A university rover team needs a six-wheeled Mars rover prototype for its own driving and manipulation experiments on open ground. It must cross stones and loose slopes by radio control and carry the team's existing arm. Operators stand out of sight, so they need a raised camera that they can aim, and a stop that removes drive power without losing the radio link. The battery and fuses must be reachable in the field without taking the rover apart.

The arm's shoulder is held from both sides, 115 mm apart, by M8 bolts in pairs 54 mm apart. It needs 15 A and Ethernet. The team has a university workshop for metalwork, welding, woodwork, printing and electronics, and can call on ordinary subcontractors for castings, mouldings, composites, gears, rubber and coatings.

| Need | Target or limit |
|---|---|
| Quantity | 1 a year |
| Size, standing level without arm, antennas up | 1.5 m long, 1.0 m wide, 1.3 m high at most, for the van |
| Mass without arm | 50 kg at most |
| Arm | 11.5 kg centred 400 mm from its upright turning axis, plus 5 kg at 1,200 mm |
| Arm's turning range | at least 300° |
| Speed on level ground | at least 0.8 m/s |
| Slope | drive up 20° with the loaded arm; hold there without power |
| Uneven ground | all six wheels down with any one on a 150 mm stone |
| Clearance under the body | at least 250 mm |
| Camera lens | at least 850 mm above ground |
| Supply | 25.9 V lithium; 300 W on average for 1.5 h |
| Weather | dust and showers |

## Design

**What the ground and the arm ask**

I start with the weight. My budget without the arm is 38.5 kg, but a sum over the detailed pieces comes nearer 44 kg, so I size with 44. The loaded arm adds 16.5 kg, which makes about 594 N on the ground. On 20° that is 594 × sin 20° = 203 N, or 34 N a wheel. With a 250 mm wheel each drive must give 34 × 0.125 = 4.2 N m. For shocks I let one wheel take 310 N, just over half the loaded weight, as if the rover stood on two wheels.

The arm and its load balance at (11.5 × 400 + 5 × 1,200) / 16.5 = 642 mm from the turning axis. That is 104 N m of tilting moment. On a 20° slope, 36 N m of it tries to swing the arm round.

**Keeping six wheels down**

Six wheels on a rigid frame lose contact at the first stone. Springs would need 150 mm of travel at each wheel, and the body would lean whenever the arm reached out. I choose a rocker and a bogie on each side, with no springs. The front axle is 520 mm ahead of the rocker axis and the bogie pivot 290 mm behind it; the bogie's axles are 240 mm either side of its pivot. With the weight over the rocker axis, the front wheel takes 290/810 = 36% of its side's load and each bogie wheel 32%. The loaded arm, stretched forward, puts about 90 N more on each front wheel (162 × 0.90 / 2 / 0.81).

With the middle wheel on a 150 mm stone, the bogie tilts 18° and the rocker 5° the other way: 23° between them, against 35° at the buffers. A front wheel on the stone tilts its rocker 10°, and the body takes half of that. The rockers have 20° each way.

The body needs a differential to hold its pitch. A geared shaft through the body would cross the cable path between the bays. A bar over the deck would sweep the place where I want the battery hatch. So the bar lies under the belly, 205 mm behind the rocker axis, and costs about 40 mm of clearance. A crank on each rocker axle reaches down 133 mm through a slot in the floor to an adjustable rod. The loaded arm's centre is 0.90 m ahead of the rockers, so each side sees 162 × 0.90 / 2 = 73 N m, and each rod 73 / 0.133 = 550 N. The bar's pin takes both, 1.1 kN. A 2 mm floor can't hold that pin upright, so it sits in a milled 15 mm keel plate, whose ribs run to a bulkhead and to the rear panel. One bearing of the bar lies above the rods and one below, so they share the load.

Play in the crank would let the whole body nod. The axle therefore has hexagonal ends, 20 mm across flats: two screws close the crank's slit hub on one, and the rocker is bedded in retainer on the other. The 25 mm journal runs in two dry polymer bushes with centres 38 mm apart. Even with all 594 N on one side, the outer bush carries 594 × 167 / 38 = 2.6 kN, about 6 MPa.

The legs are 50 × 40 × 2 mm 6061 tube with triangular windows, sawn, milled, then bonded and screwed onto milled nodes. The closed box matters, because the wheel's middle stands 100 mm outboard of the leg's middle and twists it.

**A drive that fits inside the wheel**

Steered wheels would add actuators and moving cables at the corners. I let the rover skid round instead, and pay in torque. An 80 W motor gives 0.127 N m at 6,000 rpm; through 81:1 at 70% that is 7.2 N m at 74 rpm, or 0.97 m/s. The slope asks 4.2. A skid turn may ask about 16 N m by my estimate. That is inside the 20 N m peak but over the rating, so long turns on grippy ground will heat the motors; the driver boards read their thermistors and cut the current back.

The gearhead shouldn't carry the wheel. Two 6003 bearings in a screwed-on nose do that. The load falls 18 mm inboard of the first, which takes 310 × 34 / 16 = 660 N. Scrubbing sideways matters as much: 100 N at the tread adds 100 × 125 / 16 = 780 N to each bearing. The drive shaft's socket floats on the gearhead's splines and passes torque only. The motor sits in a turned housing clamped by the leg bracket, with compound in the gap to carry heat out.

Each wheel has a spun rim, a nylon spoke disc and two identical rubber tyres on foam inserts. Splitting the tyre halves the width of its mould. That mould is still the largest tool here for one rover a year. The disc is sintered from powder, which needs no supports under its curved spokes. I estimate 14 MPa at the spoke roots in a hard skid, close to what this nylon endures, so the disc needs a fatigue test, and deeper spoke roots if it cracks.

**The body and what stands on it**

At one a year I want no body tooling. The tub and cross panels are 2 mm 5052, laser cut, folded and riveted; it bends well. Two bulkheads and two 10 mm side plates form a stiff box round the rocker axis. The turret is screwed through the deck into a 10 mm rack plate, which leads the arm's moment into two square rails running back through the front bulkhead.

The turret is a bought 50:1 worm reducer, rated for 250 N m of tilt against my 104. Its motor gives 2 N m, so the table gets 2 × 50 × 0.5 = 50 N m against 36. The price is speed: 12° a second. I don't trust the worm to lock itself, so a spring-applied brake holds it. A slip ring carries the arm's supply and Ethernet. Ring and socket are rated for 20 A, but the 15 A fuse leaves no margin over the arm's 15 A; it must become 20 A, with leads to suit. On the table stands a fork of two 5 mm side plates, 115 mm apart, with the arm's M8 holes.

The mast is 45 × 2 mm tube. A 150 N pull at its top, 362 mm above its foot, gives 54 N m and about 20 MPa in the tube. Foot screws go into a ring under the deck, and a folded beam beneath helps the deck with the moment. That beam, not the tube, is the weak link: I estimate 90 MPa in it, still to be tested. Two servos at the top pan and tilt the camera.

The battery holds 25.9 × 20 = 518 Wh. It sits behind the rocker axis, under a hatch with captive screws that is also meant to give reach to the fuses. Computer, radio and controller ride on a tray that closes the front bay from below; loops in their leads let it down. They are fed ahead of the contactor, so a stop drops the drives and applies the brakes but leaves the link alive. Filtered fans blow inward, so gaps leak air out instead of drawing dust in.

Each wheel has one cable. It runs inside the leg tubes, with a free loop at the bogie pivot for the middle and rear wheels, leaves through the top of the rocker and arches to a plug on the deck, so a side comes off without opening the body.

Assembly starts with the pivot box, which slides into the tub; keel and panels follow. Then come axles and cranks, electrics, the bar, the legs, the drives and wheels, the complete deck, the battery and last the tray.

**Against the brief**

- Quantity: met; only the tyres need a mould.
- Size: met, 1,300 × 871 × 1,166 mm against 1,500 × 1,000 × 1,300.
- Mass: met on the estimate of about 44 kg against 50; to be weighed.
- Arm load: met at the turret, 104 N m against 250; the stresses in fork, rack plate and rails are to be worked out, and the parts proof-loaded. Tipping with the arm stretched downhill is to be worked out from the centre of gravity's height, then tested.
- Turning range: met, 340° against 300°, but only the encoder sets its ends; no hard stop keeps the arm off the mast. The leg cables arch about as high as the arm's shoulder, so the arm must be raised before it turns aft. Both stay open: the turret must get hard stops beyond 150° each way, and the controller must refuse to turn a low arm aft.
- Speed: met, 0.97 m/s against 0.8 at rated motor speed.
- Slope: met on torque, 7 N m against 4.2, which leaves 2.8 N m, or 22 N a wheel, for rolling resistance; the brake holds 32. Rolling resistance and grip on loose ground are to be tested.
- Stone: met, 23° of the bogie's 35°. The bogie pivot is 215 mm above its axles, so a bogie can rear against a tall step until its buffer stops it. Whether 150 mm is enough for that is to be worked out; if so, the pivot must come down.
- Clearance: met, 310 mm against 250 under the bar's end screw. The leg brackets beside the wheels hang lower, 94 mm above the ground.
- Camera: met, lens at about 965 mm looking level and 920 mm looking 45° down, against 850.
- Supply: met by the pack's nominal 518 Wh against 450; an aged or cold pack will have less in hand.
- Stop and battery access: met; the radio is fed ahead of the contactor, and the 210 × 95 mm battery lifts out through a 368 × 156 mm opening. Fuse access isn't shown yet. The main fuse reaches 50 mm behind the hatch's opening, so changing it is to be tested with gloves on, and the fuse moved if a hand can't do it.
- Dust and showers: to be tested; the body is vented and won't stand immersion.

design.py (build123d, millimetres) builds the pieces and their assembly, and ends with product, the parts list, where each made piece names the folder of its shop programs. Its other words: bodies: what moves as one, the first standing still; joins: how the copies of a body hold; joints: a tree, each at 0 in the pose drawn; stops: copies that meet at the end of a range; loops: pins that close a linkage; couples: gears, screws, belts and cables; rolls: how it runs on the floor; cables: drawn only; order: each copy with the way it comes from, and how far; show: about six seconds of the product at work; along: threaded on before the wire is fixed; bends: pressed aside as the other moves; carries: the load of its use; yearly: how many are made in a year; spec: the ratings, loads, sizes and flows of such a product; drives: what moves each axis; tools: tool points with their payload; unit: two parts of one bought reducer or screw. Part 1 of 5:

FILE: design.py
"""Six-wheeled rocker-bogie rover. x to its left, y backward from the rocker axis, z up."""

from functools import cache
from math import acos, asin, atan2, cos, degrees, hypot, radians, sin, tan

from build123d import *


# Wheels. Heights along a wheel's axis count outward from the middle of its leg.
WHEEL_D, TYRE_W, TREAD_H, TREAD_BLOCKS = 250, 69, 3, 30
TYRE_SHOULDER, TYRE_GROOVE = 18, 9
TREAD_ROWS = [(2, 15, 0.5), (17, 31, 0), (32.5, 46.5, 0.5), (48.5, 64, 0)]  # from, to, and stagger in pitches
SIDE_RIBS, SIDE_RIB_R, SIDE_RIB_H = 60, (106, 114), 1.5
RIM_D, TYRE_START, LIP_D, LIP_T, WELL_D, BEAD_STUDS, BEAD_STUD, BEAD_STUD_PCD = 196, 31, 204, 3, 176, 30, (4.5, 1.5), 191
RIM_END = TYRE_START + 2 * TYRE_W
SPOKES, SPOKE_W, SPOKE_SWEEP, SPOKE_RING, DISH, DISC_PAD = 10, 7, 42, (62, 4), 14, 7
SPOKE_DEPTH, SPOKE_ROOT, SPOKE_FILLET = 11, 24, 3  # a spoke deepens from the rim to its root, behind the wheel's face
TYRE_WALL, TYRE_MOUTH, RIM_WALL, RIM_BEND, RIM_BORE, RIM_PCD, RIM_SCREWS = 2, 222, 1.2, 2.5, 174, 183, 10
RIM_FLOOR = RIM_END - DISH - SPOKE_DEPTH + 2
RIM_DEPTH = RIM_FLOOR - TYRE_START + RIM_BEND

MOTOR_D, MOTOR_BACK, MOTOR_FACE, MOTOR_PILOT, MOTOR_PCD = 42, -56, 88, 25, 35  # 42 mm planetary gearhead
MOTOR_SHAFT, MOTOR_SHAFT_L, SPLINES, SPLINE_ROOT, SPLINE_W = 14, 21, 6, 11, 3  # ISO 14 spline 6 x 11 x 14
SOCKET_SPLINE_L, COUPLING_PLAY = 16, 0.2  # the greased socket floats on the splines and takes torque only: 35 MPa on their flanks at 20 N m
MOTOR_SOCKET_AT, MOTOR_SOCKET_R, MOTOR_SOCKET, MOTOR_PLUG = -30, 26, (12, 8), (15, 38)  # M12 x 1 round connector
HOUSING_THREAD, HOUSING_PITCH, HOUSING_SEAT, HOUSING_WAIST = 50, 1.5, 52, (46, 68)
HOUSING_BORE = MOTOR_D + 0.3  # heat-sink compound fills the gap, so that housing, bracket and leg cool the motor
HOUSING_FACE = MOTOR_FACE + 4
SLEEVE_D, THREAD_L, RELIEF_D, RELIEF_W, NOSE_SKIRT, NOSE_ROOM = 55, 12, 50.6, 3.5, 9, 44
SPANNER_HOLE, NOSE_SPANNER_AT = (4, 2.5), 107.5  # DIN 1810 B pin spanner
WHEEL_BEARING, WHEEL_BEARINGS_AT = (17, 35, 10), (113, 129)  # 6003-2RS C3, tight on the shaft and sliding in an H7 seat
NOSE_D, NOSE_END, SEAL, SEAL_AT = 42, 150, (25, 35, 7), 142.5
SHAFT_COLLAR, SHAFT_END_D, HUB_KEY, HUB_KEY_AT = 22, 14, (5, 20), 150
HUB_START = WHEEL_BEARINGS_AT[1] + WHEEL_BEARING[2]
HUB_FLANGE_D, HUB_FACE, HUB_END, HUB_PILOT, HUB_PCD, HUB_SCREWS = 62, 158.5, 163, 30, 50, 6
SLIP, SEAT_GRIP, PRINT_PLAY, LEAD_IN = 0.03, 0.01, 0.6, 0.5  # off a turned shaft; on a ground k6 seat; in a printed fit; at a bore's mouth

# Legs
LEG_X, KNEE_H, LEG_SLOPE, REAR_SLOPE = 262, 113, 23, 12
TUBE_H, TUBE_W, TUBE_T = 50, 40, 2
FRONT_ARM_L, REAR_ARM_L, BOGIE_LEG_L = 492, 206, 188
BRACKET_NECK, NODE_NECK, KNUCKLE_NECK = 38, 35, 55
TRUSS_PITCH, TRUSS_CHORD, TRUSS_WEB, TRUSS_R = 30, 7, 6, 3.5
SPIGOT_L, SPIGOT_PLAY, SPIGOT_NOTCH, SPIGOT_SCREW_V = 32, 0.3, 24, 17  # epoxy fills the play
SPIGOT_H, SPIGOT_W = TUBE_H - 2 * TUBE_T - SPIGOT_PLAY, TUBE_W - 2 * TUBE_T - SPIGOT_PLAY
COVER_T, COVER_MARGIN, FRONT_COVER_L = 1, 26, 234
POST_R, POST_WALL, POST_SLOT, KNEE_SLOT, CORNER_R = 31, 5, (14, 94, 65), (30, -3, 118), 5.5
EAR_X, EAR_H, EAR_GAP, CLAMP_SCREW_X, CLAMP_SCREW_Z, SLIT = -47, 22, (6, 15), -40, 10, 2
CABLE_HOLE_D, CABLE_HOLE_Y, CABLE_HOLE_FLOOR = 18, 26, -8
EYE_D, EYE_AT, CHEEK_T = 18, (0, 3), 4
CHEEK_SCREWS = [(-20, -9), (20, -9)]
ROCKER_SWING, BOGIE_SWING, BOGIE_BUFFER_AT, BOGIE_BUFFER_D, BUFFER_STUD = 20, 35, 36, 20, (6, 8)

AXLE_Z = WHEEL_D / 2
FRONT_RUN = BRACKET_NECK + FRONT_ARM_L + NODE_NECK
BOGIE_RUN = BRACKET_NECK + BOGIE_LEG_L + NODE_NECK
REAR_RUN = NODE_NECK + REAR_ARM_L + KNUCKLE_NECK
PIVOT_Z = AXLE_Z + KNEE_H + FRONT_RUN * sin(radians(LEG_SLOPE))
BOGIE_Y = REAR_RUN * cos(radians(REAR_SLOPE))
BOGIE_Z = AXLE_Z + KNEE_H + BOGIE_RUN * sin(radians(LEG_SLOPE))
FORK_DROP = PIVOT_Z - REAR_RUN * sin(radians(REAR_SLOPE)) - BOGIE_Z
AXLES_Y = [y + run * cos(radians(LEG_SLOPE)) for y, run in ((0, -FRONT_RUN), (BOGIE_Y, -BOGIE_RUN), (BOGIE_Y, BOGIE_RUN))]
BOGIE_BUFFER_H = FORK_DROP * cos(radians(REAR_SLOPE)) - (SPIGOT_H + TUBE_H) / 2

# Pivots and differential, all. Places along the rocker axis count from the rover's middle.
ROCKER_BUSH, BOGIE_BUSH, BUSH_FLANGE = (25, 28, 35, 16.5), (20, 23, 30, 11.5), 1.5  # ISO 3547 flanged: bore, H7 seat, flange and length
BUSH_PLAY, END_PLAY, OVERSIZE = 0.05, 0.2, 0.04  # off the journal; at each flange; on what is bought to be pressed in
KNUCKLE_W = TUBE_W + 2 * (BUSH_FLANGE + END_PLAY)
AXLE_HEX, HEX_PLAY, HEX_PILOT, AXLE_TURNED = 20, 0.05, 20.5, 22.6  # across the flats, off the axle, the broach's pilot hole, and over the corners
PIN_BEARING, PIN_HEAD, BAR_STEM, STEM_PRESS = (15, 32, 9), (24, 3), 20, 0.04  # 6002
CIRCLIPS = {32: (33.7, 1.2), 35: (37, 1.5)}  # DIN 472: groove diameter and ring thickness
SEAT_PRESS, END_WASHER = 0.02, (20, 3)  # the bar's bearing seat is N7
BOSS_D, BOSS_FLANGE = 40, (82, 6)
BOSS_SCREWS = [(u, v) for u in (-28, 28) for v in (-20, 20)]
AXLE_CAP, PINCH_Y, PINCH_Z, PINCH_TOP = (34, 3), 17.5, (7, 18), 24
CRANK_X, CRANK_T, CRANK_HUB, CRANK_TIP_R = 162, 12, (36, 25), 11
JOURNAL = (CRANK_X + CRANK_HUB[1], LEG_X - TUBE_W / 2)
BOSS_START, BOSS_END = JOURNAL[0] + END_PLAY + BUSH_FLANGE, JOURNAL[1] - END_PLAY - BUSH_FLANGE
BAR_Y, BAR_T, BAR_HUB, BAR_TIP_R, BAR_GAP = 205, 12, (44, 33), 11, 5
BALL_W, BALL_D, ROD_END_L, ROD_D, ROD_THREAD_L, WASHER_T, JAM_NUT_T = 12, 16, 36, 12, 22, 1.6, 4
ROD_X = CRANK_X + CRANK_T + WASHER_T + BALL_W / 2
SHOULDER_T = BAR_T + WASHER_T + BALL_W / 2 - PIN_BEARING[2]  # one bearing of the bar lies above the rods and one below, so they share the load
ROD_L = BAR_Y - 2 * (ROD_END_L - 14)
CRANK_BUFFER_D, CRANK_BUFFER_L = 20, 22
CRANK_SLOT, WIPER, WIPER_WINDOW = (18, 122), (38, 134, 1), (12.6, 26)

# Sealant closes the riveted seams, the reliefs at their corners and the joints round the rails and the camera hood
BODY_W, BODY_FRONT, BODY_REAR, BELLY, DECK_Z = 440, -355, 392, 350, 500
SHEET, BEND_R, FLANGE, PLATE = 2, 2, 20, 6
GASKET_FOAM, GASKET_T, LIMITER = 1.5, 1, (5.3, 10)  # washers in the foam hold its squeeze to a third
BEND = SHEET + BEND_R
FLOOR_Z, DECK_UNDER = BELLY + SHEET, DECK_Z - SHEET
TUB_H = DECK_UNDER - GASKET_T - BELLY
INNER_W, FLANGE_HOLE = BODY_W - 2 * SHEET, 11
ROD_Z = BELLY - BAR_GAP - BAR_T - WASHER_T - BALL_W / 2
CRANK_L = PIVOT_Z - ROD_Z
RAIL_X, RAIL, RAIL_T, RAIL_L = 164, 40, 1.5, 293
RAIL_HOLE, RACK_T, RACK_STRIP, RACK_RIB = RAIL + 0.4, 10, 26, (38, 50)
RAIL_Z = DECK_UNDER - RACK_T - RAIL / 2
RAIL_HOLES = [(s * RAIL_X, RAIL_Z + (RAIL_HOLE - RAIL) / 2 - BELLY) for s in (1, -1)]
RECESS_W, RECESS_H, RECESS_L, HOOD_WALL, HAZARD_Z = 150, 65, 85, 2.5, 386
HAZARD_DOWN = 30  # the camera looks at the ground ahead of the front wheels, through the recess's open floor
VENT_X, VENT, VENT_PITCH, VENT_ROWS = (191, 203), (9, 4.5), 9, 14
HANDLE_D, HANDLE_Y, HANDLE_Z, HANDLE_SCREW_V = 20, 405, 481, 5
HANDLE_T, HANDLE_PLUG = 2, (14, 16)  # the tube's wall; its plugs' head and spigot
HAND_ROOM, GRIP_L, HANDLE_LEAN, HANDLE_BEND_R = 50, 220, 45, 40  # the bar's middle stands off the rear panel
BULKHEAD_Y, SIDE_PLATE_T, SIDE_PLATE_EDGE, SIDE_PLATE_SCREWS_H = 70, 10, 6, (25, 95, 120)
MAST_BEAM_Y, MAST_BEAM_H, BEAM_RIVETS_H = 271, 30, (122, 134)
BULKHEAD_WINDOW, CABLE_PORT_X, CABLE_PORT_Z, CABLE_PORT_D = (144, 84, 436), 110, 458, 44
SIDE_RIVETS_H, FRONT_RIVETS_X, REAR_RIVETS_X, BULKHEAD_RIVETS_X = (30, 115), (-190, -105, 105, 190), (-190, 0, 190), (-120, 0, 120)
SIDE_NUTS_Y = (-320, -210, -100, 0, 100, 230, 360)
CROSS_NUTS_X = [(-110, 110), (-140, -50, 50, 140), (-100, 100), (-100, 100), (-50, 50)]  # front, rear, bulkheads, mast beam
BATTERY, BATTERY_Y, CLAMP_W, CLAMP_X = (210, 95, 85), 140, 40, 122
FOAM_T, PAD_GAP, PAD_L, PAD_X = 5, 3.5, 30, 88
STRAP, POCKET, POCKET_LEAD = (110, 20, 32), (BATTERY[0] + 1, BATTERY[1] + 1), 2
KEEL_T, KEEL_RIB, KEEL_BEAM, KEEL_HUB, KEEL_FOOT, KEEL_PAD = 15, 7, 14, 17, 17, 13
KEEL_X, KEEL_ROOT_X, KEEL_TAIL_X, KEEL_END_H = 104, 14, 65, 12.5
KEEL_BEAM_Y = BATTERY_Y + (POCKET[1] + KEEL_BEAM) / 2
KEEL_TAILS = [(s * KEEL_TAIL_X, BODY_REAR - FLANGE_HOLE) for s in (1, -1)]
KEEL_SCREWS = [*((s * x, KEEL_BEAM_Y) for s in (1, -1) for x in (32, KEEL_X)), *KEEL_TAILS]
STRUT_T, STRUT_FOOT, STRUT_SCREWS_X, STRUT_TOP_H = 8, 14, (140, 168), 60
HATCH, HATCH_Y, HATCH_LAP, HATCH_EDGE = (368, 156), 160, 16, 7
HATCH_SCREWS = [*((x, HATCH_Y + s * (HATCH[1] / 2 + HATCH_EDGE)) for s in (-1, 1) for x in (-180, -60, 60, 180)), *((s * (HATCH[0] / 2 + HATCH_EDGE), HATCH_Y) for s in (-1, 1))]
FERRULE, CAPTIVE_REACH = {4: 8, 5: 9}, {4: 8, 5: 7.5}  # the holes that captive screws are pressed into, and their length
HOOD_SCREWS = [(x * (RECESS_W / 2 + 6), y) for x in (-1, 1) for y in (-322, -278)]

STANDOFF_L, POWER_STANDOFF_L, BOARD_T = 8, 25, 1.6
DRIVER, DRIVER_AT = (200, 72), (174, 205)
DRIVER_HOLES = [(u, v) for u in (-95, 12, 95) for v in (-31, 31)]
CHANNELS_U, MOTOR_PORT_V, ENCODER_PORT_V = (-66, -14, 38), 28, -30
DRIVER_PORTS = {"power": (88, 10), "can in": (64, -30), "can out": (80, -30)}
POWER, POWER_AT = (180, 100), (0, 255)
POWER_HOLES = [(-38, -44), (38, -44), (-85, -15), (85, -15), (-85, 45), (0, 45), (85, 45)]
POWER_PORTS = {"drive in": (0, -36), "return": (0, -14), "left": (58, -13), "right": (-58, -13), "arm": (22, -15), "turret": (72, 20), "servos": (70, 43), "lamp": (14, 43),
               "left fan": (56, 43), "right fan": (-72, 43), "standby": (-79, -42), "stop": (-42, 43), "enable": (-28, 43), "coil": (-15, 43), "control": (35, 43),
               "computer": (-83, -2), "controller": (-83, 14), "radio": (-83, 30)}
FUSE_V = -33
FUSE_PEGS = [(POWER_PORTS[side][0], FUSE_V) for side in ("left", "right")]
TRAY_HOLE, TRAY_Y, TRAY_LAP = (368, 118), -170, 18  # the tray closes this hole in the floor from below, and comes down with its three units
TRAY = tuple(side + 2 * TRAY_LAP for side in TRAY_HOLE)
TRAY_SCREWS = [*((x, TRAY_Y + s * (TRAY_HOLE[1] + TRAY_LAP) / 2) for s in (-1, 1) for x in (-180, -60, 60, 180)), *((s * (TRAY_HOLE[0] + TRAY_LAP) / 2, TRAY_Y) for s in (-1, 1))]
SLACK = 75  # the reach of the loop in each lead of the tray
UNITS = {"Computer": (-120, (120, 110, 50)), "Radio": (0, (80, 110, 28)), "Controller": (120, (120, 110, 35))}
PORT_Y, PORT_PITCH, PORT_H = 40, 14, 6
CONTACTOR, CONTACTOR_AT, FUSE, FUSE_AT, SWITCHGEAR_SCREW_X, STUD_X = (60, 38, 50), (0, 331), (70, 26, 22), (112, 253), 22, 16
COIL_FUSE, COIL_FUSE_AT = (58, 16, 20), (-112, 245)
FAN, FAN_PITCH, FAN_X, FAN_Z, FAN_FILTER = (80, 25), 71.5, 160, 420, (82, 7)  # 80 mm fan frame
PANEL_D, PANEL_Z, PANEL_DEPTH, LAMP_X, CHARGE_X, SERVICE_X, KEY_X = 22, 425, 36, 0, -48, -88, 70  # IEC 60947 22 mm panel hole
ISOLATOR, ISOLATOR_FLANGE, ISOLATOR_SCREW_X, ISOLATOR_STUD, ISOLATOR_STUD_X = (45, 36), (72, 4), 29, (8, 16), 13

# On the deck
PLUG_X, PLUGS_Y, PLUG_HOLE, PLUG_H, SOCKET_L = 140, (-28, 0, 28), 17, 70, 14  # M17 round connector
NAV, NAV_AT, PUCK, PUCK_AT, DECK_UNIT_SCREW = (60, 64, 32), (45, 10), (54, 20), (118, -128), 15
GLAND_D, GLANDS_AT = 12, [(112, 26), (98, -88)]
STOP_AT = (-165, 315)
DECK_SEAL, SEAL_GROOVE = (44, 2), (2.7, 1.5)  # an O-ring under all that stands over a hole in the deck
SLIP_RING, SLIP_FLANGE, SLIP_PCD, SLIP_ROTOR, SLIP_BUSH, BUSH_GRIP = (28, 52), (46, 3), 36, (12, 32), (20, 8), 0.4
TURRET_Y, TURRET_CASE, TURRET_FRONT, TURRET_FOOT, TABLE_D, TABLE_T, TURRET_BORE = -260, (150, 175, 42), -85, 10, 110, 3, 24
WORM_Y, WORM_D, TURRET_RATIO, TURRET_MOTOR, TURRET_BRAKE = 55, 20, 50, (40, 66), (32, 22)
WORM_Z = TURRET_FOOT + TURRET_CASE[2] / 2
TABLE_Z = TURRET_FOOT + TURRET_CASE[2] + TABLE_T
TURRET_SCREWS = [(x, y) for x in (-62, 62) for y in (-62, 79)]
TURRET_BASE, TURRET_COVER, WORM_CAP = (164, 185, 3), (76, 34, 8), (30, 12)
RAIL_SCREWS_Y = [TURRET_Y + y for _, y in TURRET_SCREWS[:2]]  # in line with the turret's
TURRET_MOTOR_SCREWS = [(u, v) for u in (-23, 23) for v in (-15, 15)]
TABLE_SCREWS = [(x, y) for x in (-26, 26) for y in (-26, 26)]
FORK_W, FORK_H, FORK_FRONT, FORK_REAR, FORK_T, FORK_BASE_T, BRIDGE_H = 115, 101, -25, 105, 5, 8, 22
BRIDGE_LEG, BRIDGE_GUSSET, FORK_HOLES = 10, 14, [(36, 88), (48, 76), (70, 93), (-14, 77)]
FORK_SCREWS = [*((y, FORK_BASE_T / 2) for y in (-12, 40, 92)), *((FORK_FRONT + FORK_BASE_T / 2, FORK_H - h) for h in (6, 16))]
JUNCTION, JUNCTION_Y, JUNCTION_SCREWS = (40, 70, 30), 20, [(-25, 46), (25, 46)]

# Mast and head. Places in the head count from the top of the mast's collar.
MAST_D, MAST_T, MAST_Y, MAST_CRANK, MAST_LEAN = 45, 2, 320, 170, 45
MAST_BEND_R = 90  # the kinks are bends of two diameters
MAST_KINK_Z, HEAD_Z, FOOT_H, FOOT_FLANGE, FOOT_PCD, MAST_BORE = 594, 868, 42, (90, 6), 74, 32
SOCKET_D, COLLAR_H, COLLAR_TOP, COLLAR_PCD, COLLAR_BORE, SOCKET_BORE, MAST_RING = 54, 38, 8, 38, 22, MAST_D + 0.4, (94, 8)
MAST_SCREW_H, MAST_SCREW_HOLE = 18, 4.1  # a screw near each end clocks the tube in its socket
STANDPIPE, DRAINS, RING_SCREWS = (27, 8), [(30, -50), (0, 45)], [(40, 40), (-40, -40)]
MAST_BASE, MAST_TOP = DECK_Z + FOOT_FLANGE[1], HEAD_Z - COLLAR_TOP
PAN_Y, HEAD_R, HEAD_WALL, BLOCK_Y, BLOCK_TOP = -40, 44, 2.5, (50, 84), 44
ANTENNA_X, ANTENNA_Y, ANTENNA_D, ANTENNA_L, ANTENNA_BAR, COAX_X = 64, 72, 12, 296, (152, 24), 32
HEAD_SCREWS = [(-36, 20), (36, 20), (0, 76), (0, -77)]
ANTENNA_PLATE_SCREWS = [(-18, ANTENNA_Y), (18, ANTENNA_Y)]
LEAD_HOLE, SERVO_HOLE, HEAD_HOLE_D = (-31, -14), (-31, -27), 8.4
GROMMETS = [(-COAX_X, ANTENNA_Y), (COAX_X, ANTENNA_Y), LEAD_HOLE, SERVO_HOLE]
SERVO, SERVO_OFFSET, HORN, HORN_PCD = (20, 34, 23), 7.5, (16, 3), 12
SERVO_SCREWS = [(x, -SERVO_OFFSET + y) for x in (-7, 7) for y in (-14, 14)]
HEAD_TOP = SHEET + SERVO[2] + HEAD_WALL
CRADLE_Z = SHEET + SERVO[2] + HORN[1]
CRADLE_FRONT, CRADLE_REAR, CRADLE_H, CRADLE_WALL, CRADLE_X = -42, 46, 40, 3, 30
CRADLE_PORT, CRADLE_FACE_H = (CRADLE_FRONT + 14, 11), 28  # the face is lower than the sides, since the camera swings down just behind it
TILT_Y, TILT_Z, TILT_UP = 18, 71, 11
CAMERA, CAMERA_NOSE, LENS_D, CAMERA_SCREWS_Y = (48, 92, 46), 66, 30, (-14, 6)
CAMERA_BEZEL, SEAM = 10, (1.5, 0.8)
HORN_X = CAMERA[0] / 2 + 3 + SHEET

# Threads: coarse pitch and clearance hole
PITCH = {2: 0.4, 3: 0.5, 4: 0.7, 5: 0.8, 6: 1, 8: 1.25}
CLEAR = {2: 2.4, 3: 3.4, 4: 4.5, 5: 5.5, 6: 6.6, 8: 9}
RIVET_HOLE, CLINCH_HOLE, STANDOFF_HOLE, PILOT_HOLE, SNUG_M5 = 4.1, 5.4, 4.2, 2.3, 5.1

X, Y, Z = Vector(1, 0, 0), Vector(0, 1, 0), Vector(0, 0, 1)
ON, UNDER = (Align.CENTER, Align.CENTER, Align.MIN), (Align.CENTER, Align.CENTER, Align.MAX)
SIDES = (1, -1)
FLIP = Rot(180, 0, 0)


def at(x, y, z, out=Z, across=None):
    """A place whose z points out of the face that it lies on."""
    return Location(Plane((x, y, z), x_dir=across, z_dir=out))


def polar(r, angle):
    return r * cos(radians(angle)), r * sin(radians(angle))


def circle_of(pcd, count, start=0):
    return [polar(pcd / 2, start + 360 * k / count) for k in range(count)]


def corners(w, h, inset):
    return [(x * (w / 2 - inset), y * (h / 2 - inset)) for x in (-1, 1) for y in (-1, 1)]


# Where the links lie
PIVOTS = [at(0, 0, PIVOT_Z, s * X, s * Y) for s in SIDES]
NODES = [at(s * LEG_X, 0, PIVOT_Z, X, Y) for s in SIDES]
KNUCKLES = [at(s * LEG_X, BOGIE_Y, BOGIE_Z + FORK_DROP, X, Y) for s in SIDES]
BOGIES = [at(s * LEG_X, BOGIE_Y, BOGIE_Z, X, Y) for s in SIDES]
PINS = [at(s * LEG_X, BOGIE_Y, BOGIE_Z, s * X, s * Y) for s in SIDES]
DRIVES = [at(s * LEG_X, y, AXLE_Z, s * X, s * Y) for s in SIDES for y in AXLES_Y]
BRACKETS = [at(s * LEG_X, y, AXLE_Z, t * X, t * Y) for s in SIDES for y, t in zip(AXLES_Y, (1, 1, -1))]
KNEE = Pos(0, KNEE_H) * Rot(0, 0, LEG_SLOPE)
LEGS = [b * KNEE * Pos(BRACKET_NECK, 0) for b in BRACKETS]
REAR_ARMS = [n * Rot(0, 0, -REAR_SLOPE) * Pos(NODE_NECK, 0) for n in NODES]
TUBES = [*zip(LEGS, (FRONT_ARM_L, BOGIE_LEG_L, BOGIE_LEG_L) * 2), *((arm, REAR_ARM_L) for arm in REAR_ARMS)]
ROCKER_ARMS, BOGIE_ARMS = (Rot(0, 0, 180 + LEG_SLOPE), Rot(0, 0, -REAR_SLOPE)), (Rot(0, 0, 180 + LEG_SLOPE), Rot(0, 0, -LEG_SLOPE))
KNUCKLE_ARM = Rot(0, 0, 180 - REAR_SLOPE)
BOGIE_BUFFERS = [Rot(0, 0, t * REAR_SLOPE) * at(t * BOGIE_BUFFER_AT, -SPIGOT_H / 2, 0, -Y) for t in (-1, 1)]
BAR = Pos(0, BAR_Y, BELLY - BAR_GAP)
BALLS = [place for s in SIDES for place in (at(s * ROD_X, 0, ROD_Z, s * X, Y), at(s * ROD_X, BAR_Y, ROD_Z, -Z, -Y))]
FRONT_PANEL, REAR_PANEL = at(0, BODY_FRONT, BELLY, Y, -X), at(0, BODY_REAR, BELLY, -Y, X)
BULKHEADS = [at(0, -BULKHEAD_Y, BELLY, Y, -X), at(0, BULKHEAD_Y, BELLY, -Y, X)]
MAST_BEAM = at(0, MAST_BEAM_Y, BELLY + GASKET_T, -Y, X)
PANELS = [FRONT_PANEL, REAR_PANEL, *BULKHEADS, MAST_BEAM]
DRIVERS = [Pos(s * DRIVER_AT[0], DRIVER_AT[1], BELLY + STANDOFF_L) * Rot(0, 0, 90) for s in SIDES]
POWER_BOARD = Pos(*POWER_AT, BELLY + POWER_STANDOFF_L)
CONTACTOR_PLACE, FUSE_PLACE, COIL_FUSE_PLACE = (Pos(*spot, FLOOR_Z) * Rot(0, 0, turn) for spot, turn in ((CONTACTOR_AT, 0), (FUSE_AT, 90), (COIL_FUSE_AT, 90)))
HAZARD = at(0, BODY_FRONT + SHEET + RECESS_L - (HAZARD_Z - FLOOR_Z) * tan(radians(HAZARD_DOWN)), HAZARD_Z, (-Y).rotate(Axis.X, HAZARD_DOWN), X)
TRAY_TOP = BELLY - GASKET_T
TURRET = Pos(0, TURRET_Y, DECK_Z)
TABLE = TURRET * Pos(0, 0, TABLE_Z)
WORM = at(TURRET_CASE[0] / 2, WORM_Y, WORM_Z, X, Y)
HEAD = Pos(0, MAST_Y + MAST_CRANK, HEAD_Z)
PAN_SERVO = HEAD * Pos(0, PAN_Y, SHEET)
CRADLE = HEAD * Pos(0, PAN_Y, CRADLE_Z)
TILT_SERVO = at(HORN_X + HORN[1] + SERVO[2], TILT_Y, TILT_Z, -X, -Y)
TILT = CRADLE * Pos(0, TILT_Y, TILT_Z) * Rot(-TILT_UP, 0, 0)

# Rivets and clinch nuts, in a cross panel's own frame, and what follows from them in the body
FLOOR_RIVETS = [[at(x, 0, FLANGE_HOLE, -Y) for x in row] for row in (FRONT_RIVETS_X, REAR_RIVETS_X, BULKHEAD_RIVETS_X, BULKHEAD_RIVETS_X)]
SIDE_RIVETS, BEAM_RIVETS = ([at(s * BODY_W / 2, h, FLANGE_HOLE, s * X) for s in SIDES for h in heights] for heights in (SIDE_RIVETS_H, BEAM_RIVETS_H))
CROSS_NUTS = [[at(x, TUB_H - SHEET, FLANGE_HOLE, -Y) for x in row] for row in CROSS_NUTS_X]
RIVETS = [*(p * r for p, row in zip(PANELS, FLOOR_RIVETS) for r in row), *(p * r for p in PANELS[:2] for r in SIDE_RIVETS), *(MAST_BEAM * r for r in BEAM_RIVETS)]
TUB_NUTS = [at(s * (BODY_W / 2 - FLANGE_HOLE), y, BELLY + TUB_H - SHEET, -Z) for s in SIDES for y in SIDE_NUTS_Y]
DECK_NUTS = [*TUB_NUTS, *(p * n for p, row in zip(PANELS, CROSS_NUTS) for n in row)]
DECK_SCREWS = [(n.position.X, n.position.Y) for n in DECK_NUTS]
GASKET_SCREWS = DECK_SCREWS[: -len(CROSS_NUTS[-1])]  # the mast beam bears on the deck itself
DRIVER_POSTS, POWER_POSTS = ([tuple((board * Pos(h)).position)[:2] for board in boards for h in mounts] for boards, mounts in ((DRIVERS, DRIVER_HOLES), ([POWER_BOARD], POWER_HOLES)))
SWITCHGEAR_SCREWS = [tuple((p * Pos(s * SWITCHGEAR_SCREW_X, 0)).position)[:2] for p in (CONTACTOR_PLACE, FUSE_PLACE, COIL_FUSE_PLACE) for s in SIDES]
ISOLATOR_SCREWS = [(KEY_X + s * ISOLATOR_SCREW_X, PANEL_Z - BELLY) for s in SIDES]
HANDLE_SCREWS = [at(s * BODY_W / 2, HANDLE_Y + v, HANDLE_Z, s * X) for s in SIDES for v in (-HANDLE_SCREW_V, HANDLE_SCREW_V)]
UNIT_SCREWS = [(x + u, TRAY_Y + v) for x, size in UNITS.values() for u, v in corners(*size[:2], 10)]
DECK_UNIT_SCREWS = [(x, y + s * DECK_UNIT_SCREW) for x, y in (NAV_AT, PUCK_AT) for s in SIDES]
FAN_SCREWS = [(s * FAN_X + u, FAN_Z - BELLY + v) for s in SIDES for u, v in corners(FAN_PITCH, FAN_PITCH, 0)]
RAIL_SCREWS = [(s * RAIL_X, y) for s in SIDES for y in RAIL_SCREWS_Y]
PLUGS = [(s * PLUG_X, y) for s in SIDES for y in PLUGS_Y]
FOOT_SCREWS, COLLAR_SCREWS = circle_of(FOOT_PCD, 4, 45), circle_of(COLLAR_PCD, 4, 45)
MOTOR_SCREWS, HORN_SCREWS, SLIP_SCREWS = circle_of(MOTOR_PCD, 4, 45), circle_of(HORN_PCD, 4, 45), circle_of(SLIP_PCD, 3, 30)
MOTOR_PORT = at(0, MOTOR_SOCKET_R, MOTOR_SOCKET_AT, Y)

# The crank's flank meets the dome of its buffer at the end of the rocker's swing
CRANK_FLANK = radians(ROCKER_SWING) - asin((CRANK_HUB[0] / 2 - CRANK_TIP_R) / CRANK_L)
CRANK_BUFFER_Y = BULKHEAD_Y - SHEET - CRANK_BUFFER_L + CRANK_BUFFER_D / 2
CRANK_BUFFER_Z = PIVOT_Z - (CRANK_BUFFER_Y * cos(CRANK_FLANK) - (CRANK_HUB[0] + CRANK_BUFFER_D) / 2) / sin(CRANK_FLANK)
CRANK_SLOTS = [(s * (CRANK_X + CRANK_T / 2), 0) for s in SIDES]
CRANK_BUFFERS = [(x, CRANK_BUFFER_Z - BELLY) for x, _ in CRANK_SLOTS]
STRUT_TOP = (INNER_W / 2 - SIDE_PLATE_EDGE, STRUT_TOP_H)
STRUTS = [p * turn for p in BULKHEADS for turn in (Pos(0, 0, -STRUT_T), Rot(0, 180, 0))]
STRUT_FEET = [at(x, SHEET, STRUT_T / 2, -Y) for x in STRUT_SCREWS_X]
STRUT_FLOOR_SCREWS = [tuple((p * foot).position)[:2] for p in STRUTS for foot in STRUT_FEET]


# ---------------------------------------------------------------- features


def half_section(*points):
    """The outline of a turned piece from (diameter, z) corners; a third number is that corner's chamfer."""
    spots, outline = [Vector(p[0] / 2, p[1]) for p in points], []
    for k, p in enumerate(points):
        neighbours = (spots[k - 1], spots[(k + 1) % len(spots)])
        outline += [spots[k] + (n - spots[k]).normalized() * p[2] for n in neighbours] if len(p) > 2 else [spots[k]]
    return Plane.XZ * Face(Wire.make_polygon(outline))


def belt(*circles):
    """The face inside a belt laid anticlockwise round (x, y, radius) circles."""
    pairs = list(zip(circles, circles[1:] + circles[:1]))
    normals = [atan2(b[1] - a[1], b[0] - a[0]) - acos((a[2] - b[2]) / hypot(b[0] - a[0], b[1] - a[1])) for a, b in pairs]
    on = lambda c, angle: (c[0] + c[2] * cos(angle), c[1] + c[2] * sin(angle))
    edges = []
    for (a, b), here, ahead in zip(pairs, normals, normals[1:] + normals[:1]):
        wrap = radians(degrees(ahead - here) % 360)
        edges += [Edge.make_line(on(a, here), on(b, here)), Edge.make_three_point_arc(on(b, here), on(b, here + wrap / 2), on(b, ahead))]
    return Face(Wire(edges))


def rounded(points, radius):
    """A polygon with all its corners rounded."""
    with BuildSketch() as shape:
        Polygon(*points, align=None)
        fillet(shape.vertices(), radius)
    return shape.sketch


def near(builder, *spots):
    """The corners of a sketch that lie nearest to those spots."""
    return [builder.vertices().sort_by_distance(Vector(spot))[0] for spot in spots]


def holes(spots, d):
    """Round holes in the sketch at hand."""
    with Locations(*spots):
        Circle(d / 2, mode=Mode.SUBTRACT)


def drilled(places, d, depth):
    with Locations(*places):
        Cylinder(d / 2, depth, align=UNDER, mode=Mode.SUBTRACT)


def blind(places, d, depth):
    """Holes that end in the drill's point."""
    with Locations(*places):
        add(Solid.revolve(half_section((0, 0), (d, 0), (d, -depth), (0, -depth - d / 2 * tan(radians(20)))), 360, Axis.Z), mode=Mode.SUBTRACT)


def tapped(places, d, depth):
    """Blind threads: the core hole goes three pitches deeper and ends in the drill's point."""
    core, floor = round(d - PITCH[d], 1), -depth - 3 * PITCH[d]
    section = half_section((0, 0), (d, 0), (d, -depth), (core, -depth), (core, floor), (0, floor - core / 2 * tan(radians(20))))
    with Locations(*places):
        add(Solid.revolve(section, 360, Axis.Z), mode=Mode.SUBTRACT)


def tapped_both_ends(places, d, width, depth=10):
    """A core hole through a piece that lies about z = 0, with a thread at each end."""
    drilled([p * Pos(0, 0, width / 2) for p in places], d - PITCH[d], width)
    drilled([p * turn * Pos(0, 0, width / 2) for p in places for turn in (Pos(), FLIP)], d, depth)


def flange(root, out, up, width, height):
    """A square bend and its flange. root: the middle of the bend's first line, on the outer face of the sheet."""
    with BuildSketch(Plane(root, x_dir=out, z_dir=out.cross(up))) as section:
        with Locations((0, BEND)):
            Circle(BEND)
            Circle(BEND_R, mode=Mode.SUBTRACT)
        Rectangle(BEND, BEND, align=Align.MIN, mode=Mode.INTERSECT)
        with Locations((BEND_R, BEND)):
            Rectangle(SHEET, height - BEND, align=Align.MIN)
    extrude(section.sketch, amount=width / 2, both=True)


def keyway(bore, key, start, end):
    """A DIN 6885 hub keyway, toward -y."""
    with Locations((0, 0, start)):
        Box(key, keyway_reach(bore, key), end - start, align=(Align.CENTER, Align.MAX, Align.MIN), mode=Mode.SUBTRACT)


def hex_bore(start, end):
    """For the rocker axle, with a corner upward."""
    with BuildSketch(Plane.XY.offset(start)) as section:
        RegularPolygon(AXLE_HEX / 2, 6, major_radius=False, rotation=90)
        Circle(HEX_PILOT / 2)
    extrude(section.sketch, amount=end - start, mode=Mode.SUBTRACT)


def keyway_reach(bore, key):
    return bore / 2 + {5: 2.3}[key]


def key_place(shaft, key, z):
    """The middle of the floor of a DIN 6885 keyseat on the -y side of a shaft."""
    return at(0, -(shaft / 2 - {5: 3}[key]), z, -Y, Z)


def keyseat(key, floor):
    with BuildSketch(Plane(floor)) as seat:
        SlotOverall(key[1], key[0])
    extrude(seat.sketch, amount=2 * key[0], mode=Mode.SUBTRACT)


def circlip_groove(bore, z, way=1, press=0):
    """The corners of a DIN 472 groove that begins at z, in the order in which a section meets them."""
    d, t = CIRCLIPS[bore]
    return [(bore - press, z), (d, z), (d, z + way * (t + 0.1)), (bore - press, z + way * (t + 0.1))]


def lead_ins(d, *places):
    """Chamfers the mouths of a bore."""
    with Locations(*places):
        Cone(d / 2 - LEAD_IN, d / 2 + LEAD_IN, 2 * LEAD_IN, align=UNDER, mode=Mode.SUBTRACT)


def both_faces(width):
    return Pos(0, 0, width / 2), FLIP * Pos(0, 0, width / 2)


def seal_groove():
    """For the deck seal, in a sole that lies on z = 0."""
    middle, (width, depth) = sum(DECK_SEAL), SEAL_GROOVE
    revolve(half_section((middle - width, 0), (middle + width, 0), (middle + width, depth), (middle - width, depth)), Axis.Z, mode=Mode.SUBTRACT)


# ---------------------------------------------------------------- wheel


def tyre_section(grow):
    """The carcass's outline, grown by that much."""
    bore, r, low, high = RIM_D / 2 + 0.05, WHEEL_D / 2 - TREAD_H + grow, -min(grow, 0), TYRE_W + min(grow, 0)
    with BuildSketch(Plane.XZ, mode=Mode.PRIVATE) as section:
        Polygon((bore, low), (r, low), (r, high), (bore, high), align=None)
        fillet(near(section, (r, low)), TYRE_GROOVE + grow)
        fillet(near(section, (r, high)), TYRE_SHOULDER + grow)
    return section.sketch


@cache
def make_tyre():
    """One of the two rubber tyres of a wheel; z = 0 is the open side, which meets its twin."""
    carcass, (rib_in, rib_out) = WHEEL_D / 2 - TREAD_H, SIDE_RIB_R
    solid, crown, hollow = (tyre_section(grow) for grow in (0, TREAD_H, -TYRE_WALL))
    with BuildPart() as tyre:
        revolve(solid, Axis.Z)
        for start, end, stagger in TREAD_ROWS:
            with BuildSketch(Plane.XZ, mode=Mode.PRIVATE) as block:
                with Locations((carcass - 9, start)):
                    Rectangle(TREAD_H + 10, end - start, align=Align.MIN)
            lug = Solid.revolve(block.sketch.intersect(crown).faces()[0], 0.7 * 360 / TREAD_BLOCKS, Axis.Z)
            with PolarLocations(0, TREAD_BLOCKS, start_angle=stagger * 360 / TREAD_BLOCKS):
                add(lug)
        rib = half_section((2 * rib_in, TYRE_W - 4), (2 * rib_out, TYRE_W - 4), (2 * rib_out, TYRE_W - SIDE_RIB_H), (2 * rib_in, TYRE_W + SIDE_RIB_H))
        with PolarLocations(0, SIDE_RIBS, start_angle=1):
            add(Solid.revolve(rib, 0.4 * 360 / SIDE_RIBS, Axis.Z))
        revolve(hollow, Axis.Z, mode=Mode.SUBTRACT)
        Cylinder(TYRE_MOUTH / 2, TYRE_GROOVE, align=ON, mode=Mode.SUBTRACT)
    return tyre.part


@cache
def make_tyre_insert():
    """Carries the load, as the tyre shapes it"""
    section = tyre_section(-TYRE_WALL)
    with BuildPart() as insert:
        revolve(section, Axis.Z)
    return insert.part


@cache
def make_rim():
    """A spun cup with a flared mouth; z = 0 is the inside of its floor, which lies behind the spokes."""
    inner, outer, flare = RIM_D / 2 - RIM_WALL, RIM_D / 2, RIM_DEPTH - RIM_WALL
    with BuildPart() as rim:
        with BuildSketch(Plane.XZ) as section:
            Polygon((RIM_BORE / 2, -RIM_WALL), (outer, -RIM_WALL), (outer, flare), (LIP_D / 2, flare), (LIP_D / 2, RIM_DEPTH), (inner, RIM_DEPTH), (inner, 0), (RIM_BORE / 2, 0), align=None)
            fillet(near(section, (inner, 0), (outer, flare)), RIM_BEND)
            fillet(near(section, (outer + 2, -RIM_WALL - 2), (inner - 2, RIM_DEPTH + 2)), RIM_BEND + RIM_WALL)
        revolve(axis=Axis.Z)
        drilled([Pos(spot) for spot in circle_of(RIM_PCD, RIM_SCREWS)], CLEAR[3], RIM_WALL)
    return rim.part


@cache
def make_spoke_disc():
    """The spokes' ends centre it in the rim's floor; its barrel carries the outer tyre's bead. The spokes' roots stay under 15 MPa in a skid."""
    pilot, face, pad = RIM_BORE - PRINT_PLAY, RIM_END + LIP_T, HUB_FACE + DISC_PAD
    wall, barrel, low, hub = WELL_D + 5, RIM_D - 4, RIM_END - DISH, HUB_FLANGE_D + 10
    with BuildPart() as disc:
        revolve(half_section((HUB_PILOT + PRINT_PLAY, HUB_FACE, 0.5), (HUB_FLANGE_D + 1, HUB_FACE), (HUB_FLANGE_D + 1, pad - SPOKE_ROOT, 1), (hub + 2, pad - SPOKE_ROOT), (pilot, low - SPOKE_DEPTH, 0.5),
                             (pilot, RIM_FLOOR), (wall, RIM_FLOOR), (wall, RIM_END), (barrel, RIM_END), (barrel, RIM_FLOOR), (RIM_D, RIM_FLOOR, 0.5), (RIM_D, RIM_END),
                             (LIP_D, RIM_END), (LIP_D, face, 1), (WELL_D, face, 2), (WELL_D, low), (hub, pad), (HUB_PILOT + PRINT_PLAY, pad)), Axis.Z)
        with BuildLine(mode=Mode.PRIVATE) as spine:
            ThreePointArc(polar(hub / 2 - 4, 0), polar(SPOKE_RING[0], SPOKE_SWEEP * 0.62), polar(WELL_D / 2 + 4, SPOKE_SWEEP))
        with BuildSketch(Plane.XY.offset(pad)) as windows:
            Circle(WELL_D / 2 - 1)
            Circle(hub / 2 + 2, mode=Mode.SUBTRACT)
            with PolarLocations(0, SPOKES):
                SlotArc(spine.edge(), SPOKE_W, mode=Mode.SUBTRACT)
            with BuildSketch(mode=Mode.SUBTRACT):
                Circle(SPOKE_RING[0])
                Circle(SPOKE_RING[0] - SPOKE_RING[1], mode=Mode.SUBTRACT)
            fillet([corner for corner in windows.vertices() if corner.X < 0 or abs(corner.Y) > 0.001], SPOKE_FILLET)
        extrude(amount=-SPOKE_ROOT - 1, mode=Mode.SUBTRACT)
        with BuildSketch(Plane.XY.offset(RIM_FLOOR)):
            with PolarLocations((wall + barrel) / 4, RIM_SCREWS):
                Rectangle((barrel - wall) / 2 + 2, 8)
        extrude(amount=RIM_END - RIM_FLOOR)
        with Locations(*((x, y, face) for x, y in circle_of(BEAD_STUD_PCD, BEAD_STUDS))):
            Cylinder(BEAD_STUD[0] / 2, BEAD_STUD[1], align=ON)
        drilled([Pos(x, y, pad) for x, y in circle_of(HUB_PCD, HUB_SCREWS)], CLEAR[5], DISC_PAD)
        drilled([at(x, y, RIM_FLOOR, -Z) for x, y in circle_of(RIM_PCD, RIM_SCREWS)], PILOT_HOLE, 10)
    return disc.part


@cache
def make_hub_ring():
    """Spreads the wheel screws' force over the nylon disc."""
    with BuildPart() as ring:
        with BuildSketch():
            Circle(HUB_FLANGE_D / 2)
            holes([(0, 0)], HUB_PILOT + PRINT_PLAY)
            holes(circle_of(HUB_PCD, HUB_SCREWS), CLEAR[5])
        extrude(amount=SHEET)
    return ring.part


# ---------------------------------------------------------------- wheel drive


@cache
def make_motor_housing():
    seat, clamp, (waist, waist_end) = HOUSING_SEAT - 0.04, TUBE_W / 2, HOUSING_WAIST
    with BuildPart() as housing:
        revolve(half_section((HOUSING_BORE, -clamp, 0.8), (seat, -clamp, 0.8), (seat, clamp), (SLEEVE_D, clamp), (SLEEVE_D, clamp + 3), (waist, clamp + 3), (waist, waist_end),
                             (HOUSING_THREAD, waist_end), (HOUSING_THREAD, HOUSING_FACE, 1), (MOTOR_PILOT, HOUSING_FACE), (MOTOR_PILOT, MOTOR_FACE), (HOUSING_BORE, MOTOR_FACE)), Axis.Z)
        drilled([Pos(x, y, HOUSING_FACE) for x, y in MOTOR_SCREWS], CLEAR[4], HOUSING_FACE - MOTOR_FACE)
    return housing.part


@cache
def make_bearing_nose():
    """Its skirt centres it on the housing, behind the thread."""
    start, bore, first = HOUSING_FACE - THREAD_L, WHEEL_BEARING[1], WHEEL_BEARINGS_AT[0]
    skirt, mouth = HOUSING_THREAD + 0.05, start - NOSE_SKIRT
    with BuildPart() as nose:
        revolve(half_section((HOUSING_THREAD, start), (skirt, start), (skirt, mouth, 0.6), (SLEEVE_D, mouth, 0.5), (SLEEVE_D, HOUSING_FACE + 4), (NOSE_D, HOUSING_FACE + 10.5), (NOSE_D, NOSE_END, 0.5), (bore, NOSE_END, 0.7),
                             *circlip_groove(bore, HUB_START)[::-1], (bore, first), (bore - 4, first), (bore - 4, HOUSING_FACE + 5), (NOSE_ROOM, HOUSING_FACE + 5), (NOSE_ROOM, HOUSING_FACE),
                             (RELIEF_D, HOUSING_FACE), (RELIEF_D, HOUSING_FACE - RELIEF_W), (HOUSING_THREAD, HOUSING_FACE - RELIEF_W)), Axis.Z)
        blind([at(s * NOSE_D / 2, 0, NOSE_SPANNER_AT, s * X) for s in SIDES], *SPANNER_HOLE)
    return nose.part


SHAFT_START, SHAFT_SOCKET = MOTOR_FACE + 3, MOTOR_FACE + MOTOR_SHAFT_L + 1
SOCKET_BORE_D = SPLINE_ROOT + COUPLING_PLAY
CHIP_GROOVE = (MOTOR_SHAFT + 0.6, SHAFT_START + SOCKET_SPLINE_L, SHAFT_SOCKET - 0.5)  # diameter, from and to; it takes the broach's chips, and then grease


def spline_section(play=0):
    """ISO 14, straight-sided."""
    with BuildSketch() as section:
        with PolarLocations(MOTOR_SHAFT / 2, SPLINES):
            Rectangle(SPLINE_ROOT / 2, SPLINE_W + play / 2)
        Circle((SPLINE_ROOT + play) / 2)
        Circle((MOTOR_SHAFT + play) / 2, mode=Mode.INTERSECT)
    return section.sketch


@cache
def make_drive_shaft():
    seat, end, (groove, splined, grooved) = WHEEL_BEARING[0] + SEAT_GRIP, HUB_END - 1, CHIP_GROOVE
    with BuildPart() as shaft:
        revolve(half_section((SOCKET_BORE_D, SHAFT_START, LEAD_IN), (SHAFT_COLLAR, SHAFT_START, 0.5), (SHAFT_COLLAR, WHEEL_BEARINGS_AT[0]), (seat, WHEEL_BEARINGS_AT[0]), (seat, HUB_START - 0.5, 0.5),
                             (SHAFT_END_D - SLIP, HUB_START - 0.5), (SHAFT_END_D - SLIP, end, 0.5), (0, end), (0, SHAFT_SOCKET), (SOCKET_BORE_D, SHAFT_SOCKET),
                             (SOCKET_BORE_D, grooved), (groove, grooved), (groove, splined), (SOCKET_BORE_D, splined)), Axis.Z)
        extrude(Pos(0, 0, SHAFT_START) * spline_section(COUPLING_PLAY), amount=SOCKET_SPLINE_L, mode=Mode.SUBTRACT)
        keyseat(HUB_KEY, key_place(SHAFT_END_D, HUB_KEY[0], HUB_KEY_AT))
        tapped([Pos(0, 0, end)], 6, 12)
    return shaft.part


@cache
def make_wheel_hub():
    flange_z = NOSE_END + 0.5
    with BuildPart() as hub:
        revolve(half_section((SHAFT_END_D, HUB_START, 0.3), (SHAFT_COLLAR, HUB_START), (SHAFT_COLLAR, HUB_START + 2), (SEAL[0], HUB_START + 2, 0.8), (SEAL[0], flange_z), (HUB_FLANGE_D, flange_z, 0.5),
                             (HUB_FLANGE_D, HUB_FACE, 0.5), (HUB_PILOT, HUB_FACE), (HUB_PILOT, HUB_END, 0.7), (SHAFT_END_D, HUB_END)), Axis.Z)
        keyway(SHAFT_END_D, HUB_KEY[0], HUB_START, HUB_END)
        drilled([Pos(x, y, HUB_FACE) for x, y in circle_of(HUB_PCD, HUB_SCREWS)], 5, HUB_FACE - flange_z)
    return hub.part


def sleeve(bore, d, length):
    with BuildPart() as ring:
        revolve(half_section((bore + 0.1, 0), (d, 0), (d, length, 0.3), (bore + 0.1, length, 0.3)), Axis.Z)
    return ring.part


WHEEL_SPACER_L = WHEEL_BEARINGS_AT[1] - WHEEL_BEARINGS_AT[0] - WHEEL_BEARING[2]


@cache
def make_wheel_spacer():
    return sleeve(WHEEL_BEARING[0], SHAFT_COLLAR, WHEEL_SPACER_L)


@cache
def make_outer_spacer():
    """Between the outer rings, and a tenth short, so that it can't preload them."""
    return sleeve(WHEEL_BEARING[1] - 4, WHEEL_BEARING[1] - 0.1, WHEEL_SPACER_L - 0.1)

# ---------------------------------------------------------------- legs


def truss_spots(length):
    """The middles of the windows along a leg tube."""
    count = int((length - 2 * SPIGOT_L) / TRUSS_PITCH) - 1
    return [length / 2 + (k - (count - 1) / 2) * TRUSS_PITCH for k in range(count)]


def tube_screws(length):
    return [(u, v) for u in (SPIGOT_L / 2, length - SPIGOT_L / 2) for v in (-SPIGOT_SCREW_V, SPIGOT_SCREW_V)]


def truss_window(width):
    h = width / 2 - TRUSS_CHORD
    slant = atan2(2 * h, TRUSS_PITCH)
    half, tip = TRUSS_PITCH - TRUSS_WEB / 2 / sin(slant), h - TRUSS_WEB / 2 / cos(slant)
    return rounded([(-half, -h), (half, -h), (0, tip)], TRUSS_R)


def truss(length, width):
    """Triangles that point to either side in turn."""
    window = truss_window(width)
    with BuildSketch() as row:
        with Locations(*(Location((u, 0), 180 * k) for k, u in enumerate(truss_spots(length)))):
            add(window)
    return row.sketch


def leg_tube(length, open_top):
    with BuildPart() as tube:
        with BuildSketch(Plane.YZ):
            Rectangle(TUBE_H, TUBE_W)
            Rectangle(TUBE_H - 2 * TUBE_T, TUBE_W - 2 * TUBE_T, mode=Mode.SUBTRACT)
        extrude(amount=length)
        extrude(truss(length, TUBE_H), amount=TUBE_W / 2, both=True, mode=Mode.SUBTRACT)
        extrude(Plane.XZ * truss(length, TUBE_W), amount=TUBE_H / 2, both=open_top, mode=Mode.SUBTRACT)
        drilled([Pos(u, v, TUBE_W / 2) for u, v in tube_screws(length)], SNUG_M5, TUBE_W)
    return tube.part


@cache
def make_front_arm():
    return leg_tube(FRONT_ARM_L, True)


@cache
def make_rear_arm():
    return leg_tube(REAR_ARM_L, True)


@cache
def make_bogie_leg():
    return leg_tube(BOGIE_LEG_L, False)


def leg_cover(length):
    with BuildPart() as cover:
        with BuildSketch():
            RectangleRounded(length, TUBE_H - 2, 2)
        extrude(amount=COVER_T)
    return cover.part


@cache
def make_front_cover():
    return leg_cover(FRONT_COVER_L)


@cache
def make_rear_cover():
    return leg_cover(REAR_ARM_L - 2 * COVER_MARGIN)


@cache
def make_bogie_cover():
    return leg_cover(BOGIE_LEG_L - 2 * COVER_MARGIN)


def arm_outline(neck):
    """An arm along x that ends in a spigot, with a lead-in at its tip."""
    h, tip = SPIGOT_H / 2, neck + SPIGOT_L
    return Face(Wire.make_polygon([(0, -h), (tip - 1, -h), (tip, 1 - h), (tip, h - 1), (tip - 1, h), (0, h)]))


def spigot(arm, neck, notch, width=TUBE_W):
    """Steps an arm down to the tube's inside, forks it from notch on, and taps it for the tube's screws."""
    with BuildSketch() as fork:
        with Locations(arm * Pos(notch + 50, 0)):
            SlotOverall(100, SPIGOT_NOTCH)
    extrude(fork.sketch, amount=width / 2, both=True, mode=Mode.SUBTRACT)
    with Locations(*(arm * turn * Pos(neck, 0, SPIGOT_W / 2) for turn in (Pos(), FLIP))):
        Box(SPIGOT_L + 1, SPIGOT_H + 0.2, width, align=(Align.MIN, Align.CENTER, Align.MIN), mode=Mode.SUBTRACT)
    tapped_both_ends([arm * Pos(neck + SPIGOT_L / 2, s * SPIGOT_SCREW_V) for s in SIDES], 5, SPIGOT_W)


@cache
def make_leg_bracket():
    """Origin on the wheel's axis; the leg leaves toward +x."""
    slope, inner = tan(radians(LEG_SLOPE)), POST_R - POST_WALL
    edge = lambda x, offset: (x, KNEE_H + x * slope + offset / cos(radians(LEG_SLOPE)))
    top, bottom, foot = SPIGOT_H / 2, -SPIGOT_H / 2, POST_R + 2
    with BuildPart() as bracket:
        with BuildSketch() as outline:
            Circle(POST_R)
            Polygon((-POST_R, 0), (POST_R, 0), edge(POST_R, 0), edge(0, top), edge(-POST_R, top), align=None)
            add(KNEE * arm_outline(BRACKET_NECK))
            Rectangle(-EAR_X, EAR_H, align=(Align.MAX, Align.CENTER))
            fillet(near(outline, edge(-POST_R, top)), 12)
            fillet(near(outline, edge(POST_R, bottom), (-POST_R, EAR_H / 2), (-POST_R, -EAR_H / 2)), CORNER_R)
            Circle(HOUSING_SEAT / 2, mode=Mode.SUBTRACT)
            add(rounded([(6 - inner, foot), (inner, foot), (inner, 88)], CORNER_R), mode=Mode.SUBTRACT)
            add(rounded([(-inner, foot), (inner - 2, 93), (inner - 2, 118), edge(14, top - POST_WALL), edge(-inner, top - POST_WALL)], CORNER_R), mode=Mode.SUBTRACT)
        extrude(amount=TUBE_W / 2, both=True)
        spigot(KNEE, BRACKET_NECK, BRACKET_NECK - 3)
        with BuildSketch(Plane.YZ.offset(-POST_R)):
            with Locations((POST_SLOT[2], 0)):
                SlotOverall(POST_SLOT[1], POST_SLOT[0])
        extrude(amount=POST_WALL + 1, mode=Mode.SUBTRACT)
        with BuildSketch(Plane((KNEE_SLOT[1], KNEE_SLOT[2], 0), x_dir=X, z_dir=Y)):
            SlotOverall(KNEE_SLOT[0], POST_SLOT[0])
        extrude(amount=TUBE_H, mode=Mode.SUBTRACT)
        with Locations((EAR_X, 0)):
            Box(EAR_GAP[1], 2 * EAR_H, EAR_GAP[0], align=(Align.MIN, Align.CENTER, Align.CENTER), mode=Mode.SUBTRACT)
        Box(-EAR_X, SLIT, TUBE_W, align=(Align.MAX, Align.CENTER, Align.CENTER), mode=Mode.SUBTRACT)
        screws = [at(CLAMP_SCREW_X, -EAR_H / 2, s * CLAMP_SCREW_Z, -Y) for s in SIDES]
        drilled(screws, CLEAR[5], EAR_H / 2)
        drilled(screws, 5, EAR_H)
    return bracket.part


def node_outline(arms):
    with BuildSketch() as outline:
        Circle(SPIGOT_H / 2)
        for arm in arms:
            add(arm * arm_outline(NODE_NECK))
        fillet(near(outline, (0, -TUBE_H / 2)), 8)
    return outline.sketch


@cache
def make_rocker_node():
    with BuildPart() as node:
        extrude(node_outline(ROCKER_ARMS), amount=TUBE_W / 2, both=True)
        for arm in ROCKER_ARMS:
            spigot(arm, NODE_NECK, 19)
        hex_bore(-TUBE_W / 2, TUBE_W / 2)
        lead_ins(HEX_PILOT, *both_faces(TUBE_W))
        drilled([at(s * CABLE_HOLE_Y, TUBE_H / 2, 0, Y) for s in SIDES], CABLE_HOLE_D, TUBE_H / 2 - CABLE_HOLE_FLOOR)
    return node.part


@cache
def make_bogie_node():
    with BuildPart() as node:
        extrude(node_outline(BOGIE_ARMS), amount=TUBE_W / 2, both=True)
        for arm in BOGIE_ARMS:
            spigot(arm, NODE_NECK, 19)
        Hole(BOGIE_BUSH[1] / 2)
        lead_ins(BOGIE_BUSH[1], *both_faces(TUBE_W))
    return node.part


@cache
def make_knuckle():
    """The rocker's rear end. Its underside is a shallow vee that carries the bogie's two buffers."""
    tail = Rot(0, 0, REAR_SLOPE) * Pos(BOGIE_BUFFER_AT + BOGIE_BUFFER_D / 2 - 2, 4 - SPIGOT_H / 2)
    with BuildPart() as knuckle:
        with BuildSketch():
            add(belt((0, 0, SPIGOT_H / 2), (tail.position.X, tail.position.Y, 4)))
            add(KNUCKLE_ARM * arm_outline(KNUCKLE_NECK))
            holes([EYE_AT], EYE_D)
        extrude(amount=KNUCKLE_W / 2, both=True)
        spigot(KNUCKLE_ARM, KNUCKLE_NECK, 26, KNUCKLE_W)
        tapped_both_ends([Pos(spot) for spot in CHEEK_SCREWS], 5, KNUCKLE_W)
        tapped(BOGIE_BUFFERS, BUFFER_STUD[0], BUFFER_STUD[1] + 1)
    return knuckle.part


@cache
def make_fork_cheek():
    with BuildPart() as cheek:
        with BuildSketch():
            add(belt((0, 0, SPIGOT_H / 2), (*CHEEK_SCREWS[0], 8), (0, -FORK_DROP, 17), (*CHEEK_SCREWS[1], 8)))
            holes([EYE_AT], EYE_D)
            holes(CHEEK_SCREWS, SNUG_M5)
            holes([(0, -FORK_DROP)], PIN_BEARING[0])
        extrude(amount=CHEEK_T)
        lead_ins(PIN_BEARING[0], *(Pos(0, -FORK_DROP, CHEEK_T / 2) * face for face in both_faces(CHEEK_T)))
    return cheek.part


# ---------------------------------------------------------------- pivots and differential


@cache
def make_bogie_pin():
    """The shank is half a millimetre short of the stack that its screw clamps."""
    d, end = PIN_BEARING[0] - SLIP, 0.5 - KNUCKLE_W - 2 * CHEEK_T
    with BuildPart() as pin:
        revolve(half_section((0, end), (d, end, 0.6), (d, 0), (PIN_HEAD[0], 0), (PIN_HEAD[0], PIN_HEAD[1], 0.8), (0, PIN_HEAD[1])), Axis.Z)
        tapped([at(0, 0, end, -Z)], 6, 12)
    return pin.part


@cache
def make_bar_pin():
    """Its stem is pressed into the keel up to the head; the end screw draws the bearings against the stem's shoulder."""
    d, tight, free = PIN_BEARING[0] - SLIP, BAR_STEM + STEM_PRESS, BAR_STEM - 0.2
    shoulder = -KEEL_T - SHEET - BAR_GAP - SHOULDER_T
    end = shoulder - 2 * PIN_BEARING[2] + 0.5
    with BuildPart() as pin:
        revolve(half_section((0, end), (d, end, 0.6), (d, shoulder), (free, shoulder), (free, -KEEL_T - 1), (tight, -KEEL_T), (tight, 0), (PIN_HEAD[0], 0), (PIN_HEAD[0], PIN_HEAD[1], 0.8),
                             (0, PIN_HEAD[1])), Axis.Z)
        tapped([at(0, 0, end, -Z)], 6, 12)
    return pin.part


@cache
def make_bogie_spacer():
    """The pin clamps it between the cheeks, and the bogie's bushes turn on it."""
    return sleeve(PIN_BEARING[0], BOGIE_BUSH[0] - BUSH_PLAY, KNUCKLE_W)


@cache
def make_rocker_boss():
    bore, pilot, wall = ROCKER_BUSH[1], BOSS_D - 0.05, BODY_W / 2
    face = wall + BOSS_FLANGE[1]
    with BuildPart() as boss:
        revolve(half_section((bore, BOSS_START, LEAD_IN), (pilot, BOSS_START, 0.8), (pilot, wall), (BOSS_FLANGE[0], wall), (BOSS_FLANGE[0], face, 0.8), (BOSS_D, face),
                             (BOSS_D, BOSS_END, 0.5), (bore, BOSS_END, LEAD_IN)), Axis.Z)
        drilled([Pos(u, v, face) for u, v in BOSS_SCREWS], CLEAR[6], BOSS_FLANGE[1])
    return boss.part
